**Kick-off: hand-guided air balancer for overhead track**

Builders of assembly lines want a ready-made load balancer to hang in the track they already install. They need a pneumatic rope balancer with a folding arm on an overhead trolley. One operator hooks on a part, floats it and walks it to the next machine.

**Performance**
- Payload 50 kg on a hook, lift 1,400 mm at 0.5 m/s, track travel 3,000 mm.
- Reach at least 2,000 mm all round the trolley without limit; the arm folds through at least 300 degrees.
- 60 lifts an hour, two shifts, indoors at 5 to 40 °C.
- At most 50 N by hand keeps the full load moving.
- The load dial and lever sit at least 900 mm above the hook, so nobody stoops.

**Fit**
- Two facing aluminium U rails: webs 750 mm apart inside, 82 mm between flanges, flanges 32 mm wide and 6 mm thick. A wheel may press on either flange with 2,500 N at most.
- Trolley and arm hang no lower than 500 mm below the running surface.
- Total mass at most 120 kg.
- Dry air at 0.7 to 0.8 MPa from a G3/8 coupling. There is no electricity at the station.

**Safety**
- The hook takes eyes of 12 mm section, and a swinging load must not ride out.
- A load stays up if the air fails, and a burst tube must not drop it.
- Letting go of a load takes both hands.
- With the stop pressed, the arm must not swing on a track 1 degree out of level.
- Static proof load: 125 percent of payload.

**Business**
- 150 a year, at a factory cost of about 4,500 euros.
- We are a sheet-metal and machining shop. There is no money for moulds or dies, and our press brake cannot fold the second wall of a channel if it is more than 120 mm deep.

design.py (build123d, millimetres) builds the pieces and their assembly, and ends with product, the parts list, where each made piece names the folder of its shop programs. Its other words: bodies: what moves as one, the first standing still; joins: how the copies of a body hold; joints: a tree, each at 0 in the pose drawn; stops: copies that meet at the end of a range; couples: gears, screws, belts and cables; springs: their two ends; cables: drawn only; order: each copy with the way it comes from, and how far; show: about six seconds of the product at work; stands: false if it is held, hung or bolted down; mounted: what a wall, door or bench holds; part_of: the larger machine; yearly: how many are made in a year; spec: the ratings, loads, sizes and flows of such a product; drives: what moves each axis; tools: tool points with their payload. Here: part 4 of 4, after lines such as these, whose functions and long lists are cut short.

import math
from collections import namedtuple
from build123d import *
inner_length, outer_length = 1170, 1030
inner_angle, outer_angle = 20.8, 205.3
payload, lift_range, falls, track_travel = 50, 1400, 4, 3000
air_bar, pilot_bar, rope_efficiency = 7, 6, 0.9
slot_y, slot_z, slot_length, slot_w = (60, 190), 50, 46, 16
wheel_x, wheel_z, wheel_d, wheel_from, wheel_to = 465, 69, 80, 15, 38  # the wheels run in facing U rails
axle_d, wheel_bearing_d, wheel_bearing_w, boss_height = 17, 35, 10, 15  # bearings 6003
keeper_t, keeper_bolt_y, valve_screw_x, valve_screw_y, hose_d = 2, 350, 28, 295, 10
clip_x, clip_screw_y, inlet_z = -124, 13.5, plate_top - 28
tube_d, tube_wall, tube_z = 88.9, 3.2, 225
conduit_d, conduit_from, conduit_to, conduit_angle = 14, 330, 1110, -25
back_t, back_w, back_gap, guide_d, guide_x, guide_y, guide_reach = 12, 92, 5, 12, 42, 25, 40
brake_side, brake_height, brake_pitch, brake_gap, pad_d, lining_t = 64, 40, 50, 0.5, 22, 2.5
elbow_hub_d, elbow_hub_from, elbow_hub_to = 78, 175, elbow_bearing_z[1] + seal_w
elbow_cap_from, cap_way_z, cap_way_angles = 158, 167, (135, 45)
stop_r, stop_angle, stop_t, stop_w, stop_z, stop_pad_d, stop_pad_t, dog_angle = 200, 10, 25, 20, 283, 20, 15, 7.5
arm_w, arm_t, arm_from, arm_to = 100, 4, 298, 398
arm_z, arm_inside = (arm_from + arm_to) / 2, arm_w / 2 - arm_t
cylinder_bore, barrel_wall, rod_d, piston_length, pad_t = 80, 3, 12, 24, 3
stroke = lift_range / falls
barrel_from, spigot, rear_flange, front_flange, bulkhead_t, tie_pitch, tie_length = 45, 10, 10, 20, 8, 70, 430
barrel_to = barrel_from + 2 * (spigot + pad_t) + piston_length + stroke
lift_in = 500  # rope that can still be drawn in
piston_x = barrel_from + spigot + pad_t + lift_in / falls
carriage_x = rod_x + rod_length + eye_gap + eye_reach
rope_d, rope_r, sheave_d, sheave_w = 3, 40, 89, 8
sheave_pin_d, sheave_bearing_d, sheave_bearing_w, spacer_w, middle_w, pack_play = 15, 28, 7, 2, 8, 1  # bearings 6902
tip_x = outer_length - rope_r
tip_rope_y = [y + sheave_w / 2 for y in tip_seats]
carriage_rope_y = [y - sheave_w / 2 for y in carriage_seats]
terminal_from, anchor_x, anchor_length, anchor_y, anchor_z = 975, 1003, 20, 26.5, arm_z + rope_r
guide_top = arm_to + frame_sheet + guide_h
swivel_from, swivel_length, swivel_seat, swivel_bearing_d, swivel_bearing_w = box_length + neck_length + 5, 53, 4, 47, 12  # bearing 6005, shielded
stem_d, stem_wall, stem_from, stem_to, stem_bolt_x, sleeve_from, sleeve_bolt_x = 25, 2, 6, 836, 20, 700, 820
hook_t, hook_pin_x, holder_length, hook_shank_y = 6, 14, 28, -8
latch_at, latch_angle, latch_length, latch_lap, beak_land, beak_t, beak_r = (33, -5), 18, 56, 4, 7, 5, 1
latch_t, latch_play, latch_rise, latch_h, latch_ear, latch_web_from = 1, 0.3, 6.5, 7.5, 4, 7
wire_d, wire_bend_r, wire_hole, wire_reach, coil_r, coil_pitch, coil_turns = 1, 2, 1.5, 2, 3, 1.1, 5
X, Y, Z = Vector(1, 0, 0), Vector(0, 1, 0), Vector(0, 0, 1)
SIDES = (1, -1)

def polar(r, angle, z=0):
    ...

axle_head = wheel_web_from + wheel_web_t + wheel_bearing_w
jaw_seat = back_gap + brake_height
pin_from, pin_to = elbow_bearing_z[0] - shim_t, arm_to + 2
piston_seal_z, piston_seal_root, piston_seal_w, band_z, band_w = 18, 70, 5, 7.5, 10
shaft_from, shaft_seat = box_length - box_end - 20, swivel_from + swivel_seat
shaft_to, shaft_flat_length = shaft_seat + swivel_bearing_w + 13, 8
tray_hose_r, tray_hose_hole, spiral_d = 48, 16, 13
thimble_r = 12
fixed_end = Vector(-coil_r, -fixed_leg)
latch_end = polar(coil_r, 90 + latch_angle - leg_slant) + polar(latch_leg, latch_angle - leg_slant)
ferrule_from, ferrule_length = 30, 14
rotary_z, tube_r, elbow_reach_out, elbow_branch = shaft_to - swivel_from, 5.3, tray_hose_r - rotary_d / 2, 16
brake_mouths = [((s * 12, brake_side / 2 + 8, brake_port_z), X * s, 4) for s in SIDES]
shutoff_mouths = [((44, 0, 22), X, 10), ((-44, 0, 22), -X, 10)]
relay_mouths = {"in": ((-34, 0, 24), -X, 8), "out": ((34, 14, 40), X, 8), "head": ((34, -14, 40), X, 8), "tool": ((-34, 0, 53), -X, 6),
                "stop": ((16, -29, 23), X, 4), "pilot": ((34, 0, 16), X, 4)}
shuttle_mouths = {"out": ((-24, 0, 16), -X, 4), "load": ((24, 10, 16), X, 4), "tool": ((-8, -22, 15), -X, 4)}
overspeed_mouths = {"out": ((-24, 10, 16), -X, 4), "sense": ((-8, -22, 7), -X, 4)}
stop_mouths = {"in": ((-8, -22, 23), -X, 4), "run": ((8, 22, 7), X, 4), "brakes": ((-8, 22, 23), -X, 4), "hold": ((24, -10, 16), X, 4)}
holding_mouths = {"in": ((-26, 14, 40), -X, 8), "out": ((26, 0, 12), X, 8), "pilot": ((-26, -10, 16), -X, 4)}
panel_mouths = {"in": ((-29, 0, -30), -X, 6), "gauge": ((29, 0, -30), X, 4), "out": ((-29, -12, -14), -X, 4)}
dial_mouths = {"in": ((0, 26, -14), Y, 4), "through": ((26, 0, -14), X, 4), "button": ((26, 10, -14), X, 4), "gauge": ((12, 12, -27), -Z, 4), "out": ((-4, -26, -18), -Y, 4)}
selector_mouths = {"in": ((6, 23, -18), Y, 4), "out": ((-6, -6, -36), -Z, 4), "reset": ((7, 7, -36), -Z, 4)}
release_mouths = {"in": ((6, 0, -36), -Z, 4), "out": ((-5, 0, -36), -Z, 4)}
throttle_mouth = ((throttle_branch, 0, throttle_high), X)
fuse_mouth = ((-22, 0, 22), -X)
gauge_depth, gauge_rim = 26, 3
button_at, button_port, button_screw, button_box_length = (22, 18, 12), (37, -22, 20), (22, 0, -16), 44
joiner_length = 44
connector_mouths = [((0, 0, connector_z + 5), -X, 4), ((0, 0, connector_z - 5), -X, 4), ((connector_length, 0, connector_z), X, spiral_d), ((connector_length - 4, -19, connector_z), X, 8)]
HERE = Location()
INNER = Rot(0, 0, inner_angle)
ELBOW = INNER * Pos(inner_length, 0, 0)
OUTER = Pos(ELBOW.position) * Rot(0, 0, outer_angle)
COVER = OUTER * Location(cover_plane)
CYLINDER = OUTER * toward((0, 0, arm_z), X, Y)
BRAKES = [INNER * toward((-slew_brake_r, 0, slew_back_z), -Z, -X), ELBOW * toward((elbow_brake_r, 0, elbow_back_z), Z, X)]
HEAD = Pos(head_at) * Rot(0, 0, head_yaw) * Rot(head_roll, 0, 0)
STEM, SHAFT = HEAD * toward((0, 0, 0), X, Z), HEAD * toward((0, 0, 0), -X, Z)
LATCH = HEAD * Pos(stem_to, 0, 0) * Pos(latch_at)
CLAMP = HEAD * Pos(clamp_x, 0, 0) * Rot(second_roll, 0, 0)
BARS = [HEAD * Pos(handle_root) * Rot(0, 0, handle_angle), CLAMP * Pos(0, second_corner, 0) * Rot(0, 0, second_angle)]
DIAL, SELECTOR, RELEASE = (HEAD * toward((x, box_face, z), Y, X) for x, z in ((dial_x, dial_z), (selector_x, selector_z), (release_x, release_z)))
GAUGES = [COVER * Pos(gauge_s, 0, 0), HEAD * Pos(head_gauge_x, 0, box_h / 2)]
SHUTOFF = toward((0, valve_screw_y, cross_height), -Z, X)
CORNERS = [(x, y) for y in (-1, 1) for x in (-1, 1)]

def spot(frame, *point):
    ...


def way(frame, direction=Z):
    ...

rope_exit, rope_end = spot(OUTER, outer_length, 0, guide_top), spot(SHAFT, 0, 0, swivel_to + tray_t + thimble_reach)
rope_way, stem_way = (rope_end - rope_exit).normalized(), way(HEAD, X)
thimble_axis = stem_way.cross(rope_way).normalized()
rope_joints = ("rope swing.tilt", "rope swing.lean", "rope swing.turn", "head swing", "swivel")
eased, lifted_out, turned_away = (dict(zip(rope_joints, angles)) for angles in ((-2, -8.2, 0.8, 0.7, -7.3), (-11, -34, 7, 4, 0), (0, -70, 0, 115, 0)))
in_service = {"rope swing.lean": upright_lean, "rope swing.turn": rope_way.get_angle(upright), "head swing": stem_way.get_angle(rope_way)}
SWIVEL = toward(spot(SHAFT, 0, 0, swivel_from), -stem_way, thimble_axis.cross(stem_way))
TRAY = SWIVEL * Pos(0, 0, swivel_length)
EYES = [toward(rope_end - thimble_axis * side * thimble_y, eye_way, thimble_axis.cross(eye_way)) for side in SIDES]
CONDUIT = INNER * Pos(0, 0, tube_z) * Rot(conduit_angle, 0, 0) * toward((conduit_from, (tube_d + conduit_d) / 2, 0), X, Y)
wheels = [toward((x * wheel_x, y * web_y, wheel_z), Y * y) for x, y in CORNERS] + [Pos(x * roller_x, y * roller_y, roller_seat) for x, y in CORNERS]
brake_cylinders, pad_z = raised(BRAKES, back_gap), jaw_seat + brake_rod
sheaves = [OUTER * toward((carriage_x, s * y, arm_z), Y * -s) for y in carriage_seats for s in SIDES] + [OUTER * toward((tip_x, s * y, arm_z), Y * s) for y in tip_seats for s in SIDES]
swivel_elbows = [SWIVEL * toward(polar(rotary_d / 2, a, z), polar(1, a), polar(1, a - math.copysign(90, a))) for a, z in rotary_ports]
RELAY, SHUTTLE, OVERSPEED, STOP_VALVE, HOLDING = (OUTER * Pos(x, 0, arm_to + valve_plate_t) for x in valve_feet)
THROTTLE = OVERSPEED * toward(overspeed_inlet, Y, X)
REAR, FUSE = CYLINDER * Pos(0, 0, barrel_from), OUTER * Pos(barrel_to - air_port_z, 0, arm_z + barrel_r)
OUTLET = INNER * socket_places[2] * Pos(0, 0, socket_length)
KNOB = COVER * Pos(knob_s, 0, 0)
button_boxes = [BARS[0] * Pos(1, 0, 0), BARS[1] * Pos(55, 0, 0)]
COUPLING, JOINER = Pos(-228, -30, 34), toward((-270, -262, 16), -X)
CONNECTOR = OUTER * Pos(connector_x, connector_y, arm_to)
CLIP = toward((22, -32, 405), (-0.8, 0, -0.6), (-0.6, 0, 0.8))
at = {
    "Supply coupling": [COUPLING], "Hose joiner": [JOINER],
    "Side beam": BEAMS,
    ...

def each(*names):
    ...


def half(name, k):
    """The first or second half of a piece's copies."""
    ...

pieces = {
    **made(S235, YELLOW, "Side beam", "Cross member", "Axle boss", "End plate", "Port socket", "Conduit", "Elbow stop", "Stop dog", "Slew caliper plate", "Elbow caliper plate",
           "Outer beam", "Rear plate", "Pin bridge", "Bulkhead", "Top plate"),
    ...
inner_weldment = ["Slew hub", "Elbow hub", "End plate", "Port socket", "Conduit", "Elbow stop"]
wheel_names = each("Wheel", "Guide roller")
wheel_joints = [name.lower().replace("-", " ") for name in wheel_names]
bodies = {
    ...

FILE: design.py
    "head": each("Head box", "Head lid", "Lid screw", "Load regulator", "Dial", "Dial nut", "Dial knob", "Selector", "Selector nut", "Selector lever", "Release valve", "Neck", "Neck screw", "Swivel shaft",
                 "Head locknut", "Swivel bearing inner", "Stem socket", "Stem", "Stem sleeve", "Stem bolt", "Sleeve bolt", "Stem nut", "Hook holder", "Hook", "Hook pin", "Clamp base",
                 "Clamp cap", "Clamp screw", "Second bar", "Handle block", "Handle screw", "Handle bar", "Handle set screw", "Stop box", "Stop button", "Button box", "Button box screw", "Button",
                 "Grip", "Head fitting", "Rotary stem", "Name plate", "Name rivet", "Latch spring", "Latch screw", "Latch nut")
    + ["Gauge-2", "Gauge face-2"] + each("Gauge screw")[3:],
    "hook latch": each("Hook latch"),
}
bodies["trolley"] = [name for name in each(*at) if not any(name in copies for copies in bodies.values())]


def joined(kind, these, those):
    return [[a, b, kind] for a, b in zip(these, those * len(these) if len(those) == 1 else those)]


def twice(names):
    return [name for name in names for _ in (0, 1)]


brackets = ["Roller bracket-1", "Left roller bracket-1", "Left roller bracket-2", "Roller bracket-2"]
# The welds are MIG; those of the inner tube are air-tight. Screws in tapped holes have thread locker, pipe threads have sealant.
# The glue between a brake pad and its rod is elastic: it only draws the pad back. The first slew cone is driven on by a sleeve through the hub
joins = (joined("weld", each("Axle boss"), twice(each("Side beam"))) + joined("weld", each("Bracket cheek"), brackets) + joined("weld", each("Spindle flange"), each("Spindle"))
         + joined("weld", each(*inner_weldment), each("Inner tube")) + joined("weld", each("Slew caliper plate", "Elbow caliper plate"), each("Slew hub", "End plate"))
         + joined("weld", each("Elbow pin", "Rear plate", "Pin bridge", "Bulkhead", "Top plate", "Stop dog"), each("Outer beam")) + joined("weld", each("Pin bridge"), each("Elbow pin"))
         + joined("weld", each("Cover wall"), each("Cover")) + joined("weld", each("Yoke lug"), each("Hose tray")) + joined("weld", each("Second bar"), each("Clamp base"))
         + joined("press", each("Wheel bearing outer"), twice(wheel_names)) + joined("press", each("Sheave bearing outer"), each("Sheave"))
         + joined("press", each("Slew cup", "Slew end cup", "Slew seal", "Hub cap"), each("Slew hub")) + joined("press", each("Elbow cup", "Elbow seal", "Elbow cap"), each("Elbow hub"))
         + joined("press", each("Slew cone", "Slew end cone"), each("Spindle")) + joined("press", each("Rod bush"), each("Front cap"))
         + joined("press", each("Carriage eye", "Carriage shoe"), each("Carriage pin")) + joined("press", each("Swivel bearing outer"), each("Swivel housing"))
         + joined("press", each("Hook pin"), each("Hook holder")) + joined("press", each("Grip"), each("Handle bar", "Second bar"))
         + joined("glue", each("Slew pad", "Elbow pad"), each("Brake rod")) + joined("glue", each("Brake lining"), each("Slew jaw", "Elbow jaw"))
         + joined("glue", each("Stop pad"), each("Rear cap", "Front cap")) + joined("snap", each("Blanking plug"), each("Cover"))
         + joined("press", each("Cap dowel"), each("Slew hub"))
         + joined("press", each("Conduit grommet"), each("Conduit")) + joined("press", each("Cap grommet"), each("Elbow cap"))
         + joined("snap", each("Slot grommet"), ["Cross member-1"]) + joined("snap", each("Tray grommet"), each("Hose tray"))
         + joined("tie", each("Hose tie"), each("Guide frame")) + joined("clamp", each("Clamp base", "Clamp cap"), each("Stem")))


def joint(name, kind, on, moves, place, axis=Z, **more):
    return {"name": name, "type": kind, "on": on, "moves": moves, "at": list(place.position), "axis": list(way(place, axis)), **more}


# The dog meets a buffer on either side of the elbow stop
past_stop = outer_angle - inner_angle + dog_angle - 180
elbow_range = [stop_angle - past_stop, 360 - stop_angle - past_stop]
# The open latch lands on the edges of the shank with the inside of its bends
latch_floor = latch_rise - 2 * latch_t + math.sqrt(latch_t ** 2 - (latch_t - latch_play) ** 2)
latch_open = latch_angle + math.degrees(math.atan2(latch_floor, latch_length) + math.asin((latch_at[1] - hook_shank_y) / math.hypot(latch_floor, latch_length)))

joints = [
    joint("travel", "slide", "track", "trolley", Pos(0, 0, wheel_z), X, range=[0, track_travel], hosted=True, holds_by="hand"),
    *[joint(name, "hinge", "trolley", name, p * Pos(0, 0, axle_head - wheel_bearing_w)) for name, p in zip(wheel_joints, wheels)],
    joint("slew", "hinge", "trolley", "inner link", Pos(0, 0, tube_z), after=in_service),
    joint("elbow", "hinge", "inner link", "outer link", ELBOW * Pos(0, 0, tube_z), range=elbow_range, after=in_service),
    # Each caliper floats on its two guide bolts: the piston presses the pad on, and the reaction draws the lining on.
    # The rest of the stroke takes up wear
    *[joint(f"{name} caliper", "slide", "inner link", f"{name} caliper", b * Pos(guide_x, guide_y, (back_gap + guide_reach) / 2), range=[-brake_gap, brake_gap], holds_by="load") for name, b in zip(("slew", "elbow"), BRAKES)],
    *[joint(f"{name} brake", "slide", f"{name} caliper", f"{name} pad", b * Pos(0, 0, jaw_seat - 15), range=[0, 2 * brake_gap], after={f"{name} caliper": -brake_gap})
      for name, b in zip(("slew", "elbow"), BRAKES)],
    joint("piston", "slide", "outer link", "carriage", CYLINDER * Pos(0, 0, piston_x + band_z), range=[-lift_in / falls, stroke - lift_in / falls]),
    *[joint(f"sheave {k + 1}", "hinge", "carriage" if k < 4 else "outer link", f"sheave {k + 1}", p * Pos(0, 0, sheave_bearing_w / 2)) for k, p in enumerate(sheaves)],
    joint("rope swing", "ball", "outer link", "ropes", Pos(rope_exit), thimble_axis, slack=True),
    joint("lift", "slide", "ropes", "rope ends", Pos(rope_exit), rope_way, range=[-lift_in, lift_range - lift_in], after=in_service),
    joint("head swing", "hinge", "rope ends", "swivel", Pos(rope_end), thimble_axis, slack=True, after={name: lifted_out[name] for name in rope_joints[:3]}),
    joint("swivel", "hinge", "swivel", "head", SWIVEL * Pos(0, 0, swivel_seat + swivel_bearing_w / 2), after=in_service),
    joint("hook latch", "hinge", "head", "hook latch", LATCH, -Z, range=[0, latch_open]),
]


# Hoses and ropes
def via(body, frame, *points):
    """Points on a body; (point, direction) where the direction is given."""
    pairs = [p if len(tuple(p)) == 2 else (p, None) for p in points]
    return [(body, spot(frame, Vector(p)), None if d is None else way(frame, Vector(d))) for p, d in pairs]


def leaves(body, frame, mouth, lead=12):
    at_, out = Vector(mouth[0]), Vector(mouth[1])
    return via(body, frame, (at_ - out * 3, out), (at_ + out * lead, out))


def enters(body, frame, mouth, lead=12):
    return [(b, p, -d) for b, p, d in leaves(body, frame, mouth, lead)[::-1]]


def cable(d, finish, *legs):
    points, through = [p for leg in legs for p in leg], []
    for k, (body, p, direction) in enumerate(points):
        before, after = points[max(k - 1, 0)][1], points[min(k + 1, len(points) - 1)][1]
        direction = direction or sum((v.normalized() for v in (p - before, after - p) if v.length), Vector())
        through.append([body, [round(v, 2) for v in p], [round(v, 3) for v in direction.normalized()]])
    return {"d": d, "finish": finish, "through": through}


def wrap(body, x, y, start, end):
    """The rope round a sheave; angles count from +x toward +z."""
    steps, turn = abs(end - start) // 45, math.copysign(1, end - start)
    angles = [start + turn * 45 * k for k in range(steps + 1)]
    ring = lambda r, a: Vector(r * math.cos(math.radians(a)), 0, r * math.sin(math.radians(a)))
    return via(body, OUTER, *[(Vector(x, y, arm_z) + ring(rope_r, a), ring(turn, a + 90)) for a in angles])


def rope(s):
    """From its stud over four falls and the tip sheave, through the guide, and round the thimble; the eye is pressed once it is reeved."""
    y, r, strand = s * tip_rope_y[0], thimble_r, rope_d / 2
    beside, mouth = Pos(Y * -y), ferrule_from + ferrule_length
    turn = [((-r * math.cos(a), 0, -r * math.sin(a)), (math.sin(a), 0, -math.cos(a))) for a in map(math.radians, range(0, 181, 45))]
    return cable(rope_d, "stainless steel",
                 via("outer link", OUTER, ((terminal_from + 5, s * anchor_y, anchor_z), -X), ((terminal_from - 4, s * anchor_y, anchor_z), -X)),
                 wrap("carriage", carriage_x, s * carriage_rope_y[1], 90, 270), wrap("outer link", tip_x, s * tip_rope_y[1], -90, 90),
                 wrap("carriage", carriage_x, s * carriage_rope_y[0], 90, 270), wrap("outer link", tip_x, y, -90, 0),
                 via("outer link", OUTER, ((outer_length, y, guide_top - 2), Z)),
                 via("ropes", beside, (118, -36, 448)), via("ropes", CLIP, ((0, -y, 0), Z)), via("ropes", beside, (-130, -30, 300), (-280, -5, 240)),
                 via("rope ends", beside, (-425, 30, 211)),
                 via("rope ends", EYES[SIDES.index(s)], ((-strand, 0, 75), -Z), ((-strand, 0, mouth), -Z), ((-strand, 0, ferrule_from), -Z), *turn,
                     ((strand, 0, ferrule_from), Z), ((strand, 0, mouth + 3), Z)))


def coil(centre, across, up, step, turns, start=0, points=8):
    """Points of a coiled hose; each turn moves on by step."""
    out = []
    for k in range(round(turns * points) + 1):
        a = math.radians(start) + 2 * math.pi * k / points
        p = Vector(centre) + Vector(across) * math.cos(a) + Vector(up) * math.sin(a) + Vector(step) * (k / points)
        out.append((p, Vector(up) * math.cos(a) - Vector(across) * math.sin(a) + Vector(step) / (2 * math.pi)))
    return out


def tube(d, *legs):
    return cable(d, "black rubber", *legs)


def up_the_pin(k, r, bend):
    """In by a grommet of the elbow cap, and up the hollow pin, r from its axis; it lies loose there and twists with the elbow."""
    a = cap_way_angles[k]
    inward = [(polar(reach, a, cap_way_z), -polar(1, a)) for reach in (elbow_hub_d / 2 + 4, r + bend)]
    return via(I, ELBOW, *inward, (polar(r, a, cap_way_z + bend), Z)) + via(O, ELBOW, (polar(r, a, pin_to), Z))


def into_shaft(k):
    """Along the hollow shaft into the stem of the rotary joint, which turns with the head."""
    return via(H, SHAFT, *[(polar(tube_r, 120 * k, z), Z) for z in (shaft_from - 3, shaft_to - 5)])


def into_sheath(k, side):
    """A tube that goes on inside the sheath to a button box."""
    return via(H, at["Head fitting"][k], *[((side * 2.1, 0, z), Z) for z in (-14, -6, 14)])


def backward(points):
    return [(b, p, None if d is None else -d) for b, p, d in points[::-1]]


O, I, H, T = "outer link", "inner link", "head", "trolley"
fitting_mouth, elbow_mouth, gauge_mouth = ((0, 0, 18), Z), ((20, 0, 18), X), ((0, 0, -gauge_depth - 8), -Z)
swivel_mouth, sheath_end = ((elbow_branch, 0, elbow_reach_out), X), swivel_length - 8
supply_coil = [p for k, r in enumerate((0.72, 0.84, 0.92, 0.97, 1, 1, 1, 1, 1, 0.98, 0.94, 0.88, 0.8))
               for p in coil((-335, -245 + 16 * k, 10 + 64 * r), (0, -8, -64 * r), (-98 * r, -22, 0), (0, 16, 0), 7 / 8)][1:]


def from_sheath(k, offset, *points):
    """One of the three tubes of the spiral hose, to its elbow on the swivel."""
    start = Vector(tray_hose_r, 0, sheath_end) + Vector(offset)
    return tube(4, via("swivel", SWIVEL, (start + Z * 3, -Z), *points), enters("swivel", swivel_elbows[k], swivel_mouth, 1))


# There is no electrical supply. Air at 0.7 to 0.8 MPa: track coupling, black lead, orange coil, shut-off and dump valve, spindle, rotary union, filter, regulator, check valve,
# reservoir in the inner link, a tube through the elbow pin, relay valve, holding valve, air fuse, lift cylinder. The relay's manifold feeds tool regulator, stop valve and head.
# Lift: the relay follows the higher of two pilots: 0.06 MPa for the empty tool from the regulator in the cover, or up to 0.6 MPa (660 N at the hook) for the load.
# Load pilot: dial regulator and gauge, selector, spiral hose, release throttle, overspeed valve, shuttle valve. The selector's restrictor lets it rise over a second,
# and the release throttle lets it fall so slowly that the cylinder's air leaves through the open air fuse.
# The rotary joint's gaps leak, so the load pilot is always either fed or vented. The lever sets the selector, which stays set when the lever is turned back.
# Release by the lever takes both hands: the button in the head and the lower one are in series. Held together they send air to the selector's reset port,
# which vents the pilot only if the lever is off as well. The dial has no lock yet: turned down with one hand, it vents the pilot too.
# Stop: the latching button on the upper handle passes the supply to the stop valve's pilot. Above 0.6 MPa that valve opens the holding valve and vents the brakes. If the button is latched,
# the spiral hose is cut or the reservoir falls under 0.55 MPa, it shuts the cylinder both ways and puts both brakes on. So a load stays put until the relay can carry it again.
# Falling: if a pilot or the cylinder's tube bursts, the air fuse shuts. Rising: an empty hook under load pressure compresses the air behind the piston, which trips
# the overspeed valve and vents the load pilot; the air already in the cylinder still gives a first kick.
# For service, shut off, open the drain cock and press the holding valve's button.
cables = [
    rope(1), rope(-1),
    tube(hose_d, leaves("track", COUPLING, ((0, 0, 26), Z)),
         via("track", HERE, (-245, -62, 132), (-295, -95, 160), (-417, -215, 131), (-530, -255, 112), (-615, -193, 107), (-560, -140, 132), (-437, -146, 156), (-294, -172, 152),
             (-180, -180, 135), (-150, -228, 122), (-205, -262, 112), (-226, -262, 60)), enters("track", JOINER, ((0, 0, 0), -Z), 2)),
    cable(hose_d, "#f2601c plastic", leaves("track", JOINER, ((0, 0, joiner_length), Z)), via(T, HERE, *supply_coil, (-335, -38, 14), (-368, 10, 12), (-345, 70, 12), (-315, 130, 14), (-288, 186, 20), (-246, 202, 43)),
          via(T, HERE, ((-207, slot_y[1], slot_z), X), ((-185, slot_y[1], slot_z), X), *coil((-110, 215, 44), (0, -36, 0), (0, 0, 36), (42, 0, 0), 3.75)[2:], (85, 180, 14), (135, 205, 36), (140, 262, 64)),
          enters(T, SHUTOFF, shutoff_mouths[0], 45)),
    tube(hose_d, leaves(T, SHUTOFF, shutoff_mouths[1], 30), via(T, HERE, (-150, 262, 72), ((-174, 150, inlet_z), -Y), ((-174, 36, inlet_z), -Y), ((clip_x - 14, 0, inlet_z), X)),
         enters(T, at["Inlet elbow"][0], elbow_mouth, 25)),
    tube(8, leaves(I, at["Union outlet"][0], ((0, 0, 40), Z), 8), via(I, INNER, (-90, 58, 305), (-88, 80, 250)), enters(I, at["Filter inlet"][0], ((0, 0, 24), Z), 25)),
    tube(8, leaves(I, OUTLET, elbow_mouth, 4), up_the_pin(0, -3.5, 24), via(O, OUTER, ((26, 1, 425), X)), enters(O, RELAY, relay_mouths["in"])),
    tube(8, leaves(O, RELAY, relay_mouths["out"]), enters(O, HOLDING, holding_mouths["in"])),
    tube(8, leaves(O, HOLDING, holding_mouths["out"]), enters(O, FUSE, fuse_mouth)),
    # Pilot of the empty tool; both tubes to the cover have a loop, so that it lifts 250 mm for plugging them
    tube(6, leaves(O, RELAY, relay_mouths["tool"]), via(O, OUTER, ((30, 0, 454), -X), ((10, 0, 474), Z), ((30, 0, 494), X), (160, 0, 492)), enters(O, KNOB, panel_mouths["in"])),
    tube(4, leaves(O, KNOB, panel_mouths["out"]), via(O, OUTER, (160, -14, 500), (40, -22, 494), (12, -32, 468), (45, -41, 436), (115, -39, 416)), enters(O, SHUTTLE, shuttle_mouths["tool"], 8)),
    tube(4, leaves(O, KNOB, panel_mouths["gauge"], 4), via(O, OUTER, (352, -20, 462), (384, -21, 448), (400, -9, 429)), enters(O, GAUGES[0], gauge_mouth, 2)),
    tube(4, leaves(O, RELAY, relay_mouths["pilot"], 2), enters(O, SHUTTLE, shuttle_mouths["out"], 2)),
    # Air to the head
    tube(8, leaves(O, RELAY, relay_mouths["head"]), via(O, OUTER, (240, -20, 441), (330, -32, 436), (420, -31, 414), (600, -28, 408), (800, -30, 408), (900, -42, 407), (975, -66, 406)),
         via(O, OUTER, *coil((outer_length - 2, 0, arm_to + 6.5), (0, -73, 0), (73, 0, 0), (0, 0, 8.2), 2.5), (965, 42, 428), (935, 8, 418)), enters(O, CONNECTOR, connector_mouths[3], 10)),
    tube(spiral_d, leaves(O, CONNECTOR, connector_mouths[2], 6), via(O, OUTER, (948, 44, 411), (985, 77, 382), (1035, 72, 328), (1085, 28, 322)),
         via("ropes", HERE, (72, -8, 385), (45, -38, 450), (12, -100, 405), (-2, -104, 320), (-42, -72, 294), (-76, -4, 340), (-128, -42, 388), (-142, -110, 335), (-150, -108, 255),
             (-185, -40, 232), (-215, 22, 282), (-252, -28, 326), (-264, -96, 268), (-276, -78, 188), (-296, 0, 180), (-318, 42, 240), (-342, -12, 280), (-352, -84, 228)),
         via("rope ends", HERE, *coil((-372, 15, 172), (0, -50, -60), (0, 60, -50), (-25, 0, 0), 3.25)),
         via("swivel", TRAY, *coil((0, 0, 70), (0, 72, 0), (-72, 0, 0), (0, 0, -15), 2.25)[2:], (-40, -58, 48), (15, -50, 62), (42, -20, 52), ((tray_hose_r, 0, 16), -Z)),
         via("swivel", SWIVEL, ((tray_hose_r, 0, sheath_end), -Z))),
    from_sheath(0, (-2, 1.5, 0), (45, 14, 30)), from_sheath(1, (0, -2.5, 0), (46, -15, 31)), from_sheath(2, (2.5, 1.5, 0), (58, 14, 29), (48, 44, 42), (24, 55, 47)),
    tube(4, leaves(H, DIAL, dial_mouths["in"], 4), via(H, HEAD, (-68, 14, -54), (-48, -8, -38), (-56, -10, -10)), into_shaft(2)),
    # Pilot of the load
    tube(4, leaves(H, DIAL, dial_mouths["out"], 2), enters(H, SELECTOR, selector_mouths["in"], 2)),
    tube(4, leaves(H, DIAL, dial_mouths["gauge"], 4), via(H, HEAD, (-58, -20, -18), (-40, -20, 2)), enters(H, GAUGES[1], gauge_mouth, 10)),
    tube(4, leaves(H, SELECTOR, selector_mouths["out"], 6), via(H, HEAD, (-92, -24, 46), (-72, -16, 28), (-70, -4, 12)), into_shaft(0)),
    tube(4, leaves(H, DIAL, dial_mouths["button"], 4), via(H, HEAD, ((-22, 0, -25), -Y), ((-22, -13, -38), -Z)), enters(H, RELEASE, release_mouths["in"], 4)),
    tube(4, leaves(H, RELEASE, release_mouths["out"], 4), via(H, HEAD, ((-33, -13, -38), Z), (-32, -12, 8)), into_sheath(0, -1)),
    tube(4, leaves(H, SELECTOR, selector_mouths["reset"], 4), via(H, HEAD, (-72, -20, 44), (-52, -22, 38)), into_sheath(0, 1)),
    tube(10, leaves(H, at["Head fitting"][0], fitting_mouth), via(H, HEAD, (120, 12, 23), (200, 20, 6), (420, 20, 4), (500, 24, 30), (570, 30, 42), (625, 46, 22)),
         enters(H, button_boxes[1], (button_port, -Y), 16)),
    tube(4, leaves(O, THROTTLE, throttle_mouth, 6), via(O, OUTER, (295, 31, 416), (360, 29, 415), (500, 26, 407), (760, 22, 405)), enters(O, CONNECTOR, connector_mouths[1])),
    tube(4, leaves(O, OVERSPEED, overspeed_mouths["out"], 2), enters(O, SHUTTLE, shuttle_mouths["load"], 2)),
    tube(4, leaves(O, at["Sense fitting"][0], fitting_mouth, 1), via(O, OUTER, (54, -21, 423), (84, -31, 414), (115, -32, 408), (195, -30, 408)), enters(O, OVERSPEED, overspeed_mouths["sense"], 8)),
    # Stop, holding valve and brakes
    tube(4, leaves(H, DIAL, dial_mouths["through"], 6), via(H, HEAD, ((-35, 23, 12), Z)), into_sheath(1, 1)),
    tube(10, leaves(H, at["Head fitting"][1], fitting_mouth, 1), enters(H, button_boxes[0], (button_port, -Y), 16)),
    tube(4, backward(into_sheath(1, -1)), via(H, HEAD, (-36, 12, 20), (-50, 7, 2)), into_shaft(1)),
    tube(4, leaves(O, STOP_VALVE, stop_mouths["run"], 6), via(O, OUTER, (355, 37, 408), (500, 35, 412), (760, 23, 415)), enters(O, CONNECTOR, connector_mouths[0])),
    tube(4, leaves(O, RELAY, relay_mouths["stop"]), via(O, OUTER, (240, -27, 424)), enters(O, STOP_VALVE, stop_mouths["in"], 8)),
    tube(4, leaves(O, STOP_VALVE, stop_mouths["hold"], 2), enters(O, HOLDING, holding_mouths["pilot"], 2)),
    tube(4, leaves(O, STOP_VALVE, stop_mouths["brakes"], 6), via(O, OUTER, (240, 30, 425), (115, 36, 426), (45, 33, 430), (4, 17, 432), (-7, 1, 420)), backward(up_the_pin(1, 6.3, 12)),
         via(I, ELBOW, (62, 54, 172), (108, 58, 198), (124, 50, 222)), enters("elbow caliper", brake_cylinders[1], brake_mouths[0], 8)),
    tube(4, leaves("elbow caliper", brake_cylinders[1], brake_mouths[1], 4), via(I, ELBOW, (35, 51, 228)), via(I, CONDUIT, ((0, 0, conduit_to - conduit_from + 10), -Z), ((0, 0, -10), -Z)),
         via(I, INNER, (200, 52, 197), (60, 54, 198), (0, 56, 200)), enters("slew caliper", brake_cylinders[0], brake_mouths[1], 18)),
]


# Assembly
def fit(*names, back=False, travel=80):
    """Each copy comes along its own z axis; a name without a number stands for all its copies."""
    copies = [c for name in names for c in (each(name) if name in at else [name])]
    return [put([c], way(at[c.rpartition("-")[0]][int(c.rpartition("-")[2]) - 1]) * (-1 if back else 1), travel) for c in copies]


def put(copies, direction=Z, travel=150):
    return {"put": [copies] if isinstance(copies, str) else copies, "from": [round(v, 5) for v in direction], "travel": travel}


def group(name, *steps):
    return {"group": name, "steps": [s for step in steps for s in (step if isinstance(step, list) else [step])]}


def pair(a, b, k):
    return [f"{a}-{k}", f"{b}-{k}"]


def sheave_on(k, direction):
    axis = way(sheaves[k - 1])
    return [group(f"sheave {k}", put(f"Sheave-{k}"), put(pair("Sheave bearing inner", "Sheave bearing outer", k), -axis, 30)), put(f"@sheave {k}", direction, 100)]


def wheel_on(k):
    axis, axle = way(wheels[k]), each("Axle", "Roller pin")[k]
    first, second = (put(pair("Wheel bearing inner", "Wheel bearing outer", 2 * k + n), axis * side, 40) for n, side in ((1, -1), (2, 1)))
    return [group(wheel_joints[k], put(wheel_names[k]), first, fit(f"Wheel shim-{k + 1}", travel=40), second, put(axle, axis, 80)), put(f"@{wheel_joints[k]}", axis, 80)]


def brake_on(k, name):
    """The whole caliper slides over the rim of the disc, and its guide bolts follow."""
    out, axis = way(BRAKES[k - 1], X), way(BRAKES[k - 1])
    return [group(f"{name} caliper", put(f"{name} jaw-1"), put(f"Brake lining-{k}", -out, 60), put(f"{name} pad-1", -axis, 60), put(pair("Brake cylinder", "Brake rod", k), -axis, 60),
                  fit(*half("Brake screw", k), travel=60)),
            put(f"@{name} caliper", out), *fit(*half("Guide bolt", k), travel=60)]


def controls_on(k, box, button):
    return [put(f"{box}-1", way(BARS[k - 1], X), 200), *fit(f"Button box screw-{k}", button, travel=15), *fit(f"Grip-{k}", travel=150)]


along_inner, beside_inner, along_outer, beside_outer, beside_head = way(INNER, X), way(INNER, Y), way(OUTER, X), way(OUTER, Y), way(HEAD, Y)
order = group("all", put("Centre plate-1"), put("Cross member-1", -X), put("Cross member-2", X), fit("Plate washer", "Plate bolt"),
    fit("Slot grommet"), group("spindle", put("Spindle-1"), put("Spindle flange-1", -Z)), put("@spindle"), fit("Flange bolt", "Inlet elbow", travel=40), put("Hose clip-1", -Z), fit("Clip screw"),
    *[[group(f"beam {k}", put(f"Side beam-{k}"), fit(*each("Axle boss")[2 * k - 2:2 * k])), put(f"@beam {k}", Y * side)] for k, side in ((1, -1), (2, 1))],
    fit("Frame bolt", *each("Frame nut")[4:], travel=35),
    [{"put": [f"Frame nut-{k + 1}"], "path": [[0, 0, -20], [-50 * x, 0, 0], [0, 0, -120]]} for k, (x, _) in enumerate(CORNERS)],
    *[[group(f"bracket {k + 1}", put(brackets[k]), put(f"Bracket cheek-{k + 1}", -Z)), put(f"@bracket {k + 1}", X * x)] for k, (x, _) in enumerate(CORNERS)],
    fit("Bracket bolt", "Bracket nut", travel=30), fit("Roller spacer"), *[wheel_on(k) for k in range(len(wheels))], fit("Axle nut", travel=30),
    put("Keeper-1", Y), fit("Keeper bolt"), put("Shut-off valve-1", -Y, 60), fit("Shut-off screw"),
    group("head",
          group("swivel", put("Swivel housing-1"), put(pair("Swivel bearing inner", "Swivel bearing outer", 1), -stem_way),
                group("shaft", put("Swivel shaft-1"), put(pair("Rotary stem", "Rotary housing", 1), -stem_way)), put("@shaft", -stem_way), fit("Swivel elbow"),
                group("yoke", put("Hose tray-1"), fit("Yoke lug")), put("@yoke", -stem_way),
                fit("Tray screw", "Tray grommet"), put("Rope thimble-1", -stem_way), fit("Thimble bolt", "Thimble nut"), put("Neck-1", stem_way)),
          put("Head box-1"), fit("Name plate", "Name rivet"), put("Handle block-1", beside_head), fit("Handle screw", travel=70),
          put("Load regulator-1", -beside_head), fit("Dial", "Dial nut", "Dial knob"), put("Selector-1", -beside_head), put("Release valve-1", -beside_head), fit("Selector nut", "Selector lever"),
          put("@swivel", -stem_way), fit("Head locknut-1", "Neck screw", travel=22), fit("Stem socket"), fit("Head locknut-2", travel=20),
          put(pair("Gauge", "Gauge face", 2), way(HEAD)), fit(*each("Gauge screw")[3:]), put("Head lid-1", -beside_head), fit("Lid screw", "Head fitting"),
          fit("Stem", "Stem bolt", "Stem nut-1"), fit("Stem sleeve", travel=160), fit("Handle bar", "Handle set screw"), controls_on(1, "Stop box", "Stop button"),
          # The latch goes into the throat from the side, half open, and is set down over the shank
          group("latched hook", put("Hook-1"),
                {"put": ["Hook latch-1"], "turn": {"at": list(LATCH.position), "axis": list(way(LATCH, -Z)), "angle": latch_angle}, "path": [list(way(LATCH, v)) for v in (Vector(8, 8), Z * 40)]},
                fit("Latch spring", back=True, travel=30), fit("Latch screw", "Latch nut", travel=30)),
          group("hook", put("Hook holder-1"), put("@latched hook", stem_way), fit("Hook pin")), put("@hook", stem_way), fit("Sleeve bolt", "Stem nut-2"),
          group("second handle", put("Clamp base-1"), put("Second bar-1", way(CLAMP, Y)), controls_on(2, "Button box", "Button")),
          put("@second handle", way(CLAMP, Y)), put("Clamp cap-1", -way(CLAMP, Y)), fit("Clamp screw")),
    put("@head", Z, 300),
    put("Slew disc-1", Z, 250), fit("Slew disc screw", "Stop buffer", "Buffer screw"), fit("Slew ring", travel=200),
    group("inner link", put("Inner tube-1"), put("Slew hub-1", -along_inner), put("Elbow hub-1"), put("End plate-1", along_inner), fit("Port socket"), put("Conduit-1", beside_inner),
          put("Slew caliper plate-1", -along_inner), put("Elbow caliper plate-1", along_inner), fit("Elbow stop"), fit("Elbow stop pad", "Conduit grommet", "Cap dowel", travel=30),
          put(pair("Slew cone", "Slew cup", 1), -Z), put("Slew seal-1", -Z), put(pair("Elbow cone", "Elbow cup", 2)), put("Elbow seal-1"), fit("Drain cock", "Reservoir outlet"),
          group("air unit", put("Feed elbow-1"), put("Check valve-1", -along_inner), put("Supply regulator-1", -along_inner), put("Supply knob-1"),
                put(pair("Filter", "Filter bowl", 1), -along_inner), fit("Filter inlet")), put("@air unit", beside_inner)),
    put("@inner link", Z, 250), put(pair("Slew end cone", "Slew end cup", 1)), fit("Tab washer", "Slew locknut"), put(pair("Union stem", "Union housing", 1)), put("Hub cap-1"), fit("Union outlet"),
    brake_on(1, "Slew"),
    group("outer link", put("Outer beam-1"), put("Elbow pin-1", -Z), put("Pin bridge-1"), put("Rear plate-1", -along_outer), put("Bulkhead-1"), put("Top plate-1"),
          put("Stop dog-1", -Z), put("Elbow disc-1", -Z), fit("Elbow disc screw"), fit("Elbow ring", travel=120),
          group("cylinder", put("Front cap-1"), put("Rod seal-1", along_outer), put("Rod bush-1", along_outer), fit("Cap O-ring-2", "Stop pad-2"), put("Piston rod-1", along_outer, 500),
                group("piston", put("Piston-1"), fit("Piston seal", "Guide band")), put("@piston", -along_outer), fit("Piston nut"), put("Barrel-1", -along_outer, 450),
                group("rear cap", put("Rear cap-1"), fit("Cap O-ring-1", "Stop pad-1", "Sense fitting")), put("@rear cap", -along_outer), fit("Tie rod", travel=450), fit("Tie nut"),
                group("carriage", put("Carriage eye-1"), fit("Carriage pin", travel=100),
                      *[fit(f"Sheave shim-{k}") + sheave_on(k, beside_outer * SIDES[(k - 1) % 2]) for k in (1, 2, 3, 4)], fit("Sheave shim-5", "Sheave shim-6", "Carriage shoe")),
                put("Eye nut-1", along_outer), put("@carriage", along_outer)),
          put("@cylinder"), fit("Bulkhead screw", travel=25), fit("Air fuse"),
          *[[group(f"anchor {k}", put(f"Anchor block-{k}"), put(f"Rope terminal-{k}", -along_outer), put(f"Terminal nut-{k}", along_outer)), put(f"@anchor {k}", along_outer)] for k in (1, 2)],
          fit("Anchor screw"),
          # The pack is stacked on a short arbor, which the axle pushes out
          group("tip sheaves", put("Sheave spacer-1"), *[sheave_on(k, way(sheaves[k - 1])) + fit(f"Sheave shim-{k + 2}") for k in (5, 6)],
                *[sheave_on(k, way(sheaves[k - 1])) for k in (7, 8)], fit("Tip spacer")),
          put("@tip sheaves", along_outer), fit("Tip axle", travel=120), fit("Tip axle screw"), put("Tip cap-1", along_outer),
          fit("Tip screw", "Rope guard", "Guard screw", "Guard lap screw", "Guide frame", "Rope guide", "Guide washer", "Guide screw", "Hose connector", "Connector screw"),
          group("valves", put("Valve plate-1"), fit("Relay valve", "Shuttle valve", "Overspeed valve", "Stop valve", "Holding valve", "Valve screw", "Release throttle")), put("@valves"), fit("Valve plate screw", "Ear screw")),
    put("@outer link"), put(pair("Elbow cone", "Elbow cup", 1), -Z), put("Elbow shim-1", -Z), put("Pin retainer-1", -Z), fit("Retainer screw"), put("Elbow cap-1", -Z), fit("Cap grommet", travel=30),
    brake_on(2, "Elbow"),
    group("cover", put("Cover-1"), put("Cover wall-1", -beside_outer), put("Rating plate-1", beside_outer), fit("Rating rivet"), fit("Cover edge", back=True), fit("Edge screw"),
          fit("Tool regulator", back=True, travel=150), fit("Regulator nut", "Regulator knob", "Blanking plug"),
          put(pair("Gauge", "Gauge face", 1), way(COVER)), fit(*each("Gauge screw")[:3], "Gauge nut")),
    put("@cover"), fit("Cover screw"), [{"put": [tie], "in_place": "tied"} for tie in each("Hose tie")], put("Rope clip-1"), fit("Rope ferrule", travel=30), put("Supply coupling-1", Z, 100), put("Hose joiner-1", -X, 400))["steps"]

piston_area = math.pi / 4 * (cylinder_bore ** 2 - rod_d ** 2)
lift_force = pilot_bar / 10 * piston_area / falls * rope_efficiency
brake_force = air_bar / 10 * math.pi / 4 * 50 ** 2
hook_seat = list(spot(HEAD, stem_to + 102, 0, 0))
sheave_falls = [-n * s for n in (-3, -1, 4, 2) for s in SIDES]  # the falls that run over each sheave, with its sense


def rolled(travel):
    turn = math.degrees(2 * travel / wheel_d)
    return {"travel": travel, **{name: y * turn * (-1 if k < 4 else 1) for k, (name, (_, y)) in enumerate(zip(wheel_joints, 2 * CORNERS))}}


def paid_out(lift):
    """The sheaves are idlers: the rope turns them."""
    return {"lift": lift, **{f"sheave {k + 1}": math.degrees(lift * n / falls / rope_r) for k, n in enumerate(sheave_falls)}}


def air_way(start, end, bore=4):
    return {"of": "air", "bar": air_bar, "in": list(start), "out": list(end), "bore": bore}


def brakes(gap):
    return {"slew caliper": -gap, "elbow caliper": -gap, "slew brake": 2 * gap, "elbow brake": 2 * gap}


show = [({**eased, **paid_out(7)}, 0.2), ({**lifted_out, **paid_out(97)}, 0.3), ({**turned_away, **paid_out(0)}, 0.5), (in_service, 0.7),
        ({"slew": -70, "elbow": 125, **paid_out(300)}, 1.3), ({**paid_out(750), "swivel": 180}, 1.1), ({**brakes(brake_gap), "hook latch": latch_open}, 0.2), ({**brakes(0), "hook latch": 0}, 0.2),
        ({**paid_out(-100), "slew": -150, "elbow": 70, "swivel": 90, **rolled(700)}, 2)]

product = {
    "name": "Posivel rope balancer on an overhead trolley, 50 kg",
    "yearly": 150,
    "part_of": "overhead aluminium track", "stands": False, "mounted": each("Supply coupling"),
    "pieces": pieces, "bodies": bodies, "joins": joins, "joints": joints,
    "couples": [{"follows": "piston", "drive": "lift", "ratio": 1 / falls, "cable": True}],
    "stops": [*[{"joint": "elbow", "at": end, "between": ["Stop dog-1", f"Elbow stop pad-{k}"]} for end, k in zip(elbow_range, (2, 1))],
              *[{"joint": f"{name.lower()} caliper", "at": end, "between": [piece, f"{name} disc-1"]}
                for k, name in ((1, "Slew"), (2, "Elbow")) for end, piece in ((-brake_gap, f"Brake lining-{k}"), (brake_gap, f"{name} pad-1"))],
              {"joint": "piston", "at": -lift_in / falls, "between": ["Piston-1", "Stop pad-1"]}, {"joint": "piston", "at": stroke - lift_in / falls, "between": ["Piston-1", "Stop pad-2"]},
              {"joint": "lift", "at": -lift_in, "between": ["Piston-1", "Stop pad-1"]}, {"joint": "lift", "at": lift_range - lift_in, "between": ["Piston-1", "Stop pad-2"]},
              *[{"joint": "hook latch", "at": end, "between": ["Hook latch-1", "Hook-1"]} for end in (0, latch_open)]],
    "springs": [{"copy": "Latch spring-1", "from": ["head", list(spot(LATCH, fixed_end + Z * wire_reach))], "to": ["hook latch", list(spot(LATCH, latch_end + Z * wire_reach))]}],
    # The lift has no friction brake: the holding valve traps its air
    "drives": [{"joint": "lift", "by": ["Barrel-1", "Piston-1"], "rated": round(lift_force), "peak": round(lift_force), "speed": 500, "brake": True},
               *[{"joint": f"{name} brake", "by": pair("Brake cylinder", "Brake rod", k), "rated": round(brake_force), "peak": round(brake_force * 8 / air_bar), "speed": 10}
                 for k, name in ((1, "slew"), (2, "elbow"))]],
    "tools": [{"on": "Hook-1", "at": hook_seat, "payload_kg": payload}],
    "cables": cables, "order": order,
    "show": [{"move": move, "seconds": seconds} for move, seconds in show],
    "spec": {
        "grams": 95000,
        "mates": [["Supply coupling-1", "G3/8"]],
        "work": [{"drive": "piston", "by": "fluid", "out": "lift", "travel": lift_range, "newtons": round(9.81 * (payload + 10)), "rated": round(pilot_bar / 10 * piston_area)}],
        "loads": [{"on": "Hook-1", "newtons": round(9.81 * payload), "way": list(stem_way), "at": hook_seat}, {"in": "Barrel-1", "bar": 8}, {"in": "Inner tube-1", "bar": 8},
                  {"on": "Tip axle-1", "newtons": round(9.81 * (payload + 10)), "way": [0, 0, 1], "at": list(spot(OUTER, tip_x, 0, arm_z))}],
        "flows": [air_way(spot(at["Inlet elbow"][0], 16, 0, 18), spot(at["Union outlet"][0], 0, 0, 36)),
                  air_way(spot(at["Filter inlet"][0], 0, 0, 20), spot(OUTLET, 16, 0, 18)),
                  air_way(spot(FUSE, -18, 0, 22), spot(CYLINDER, 0, 20, barrel_to - spigot - 10))],
    },
}
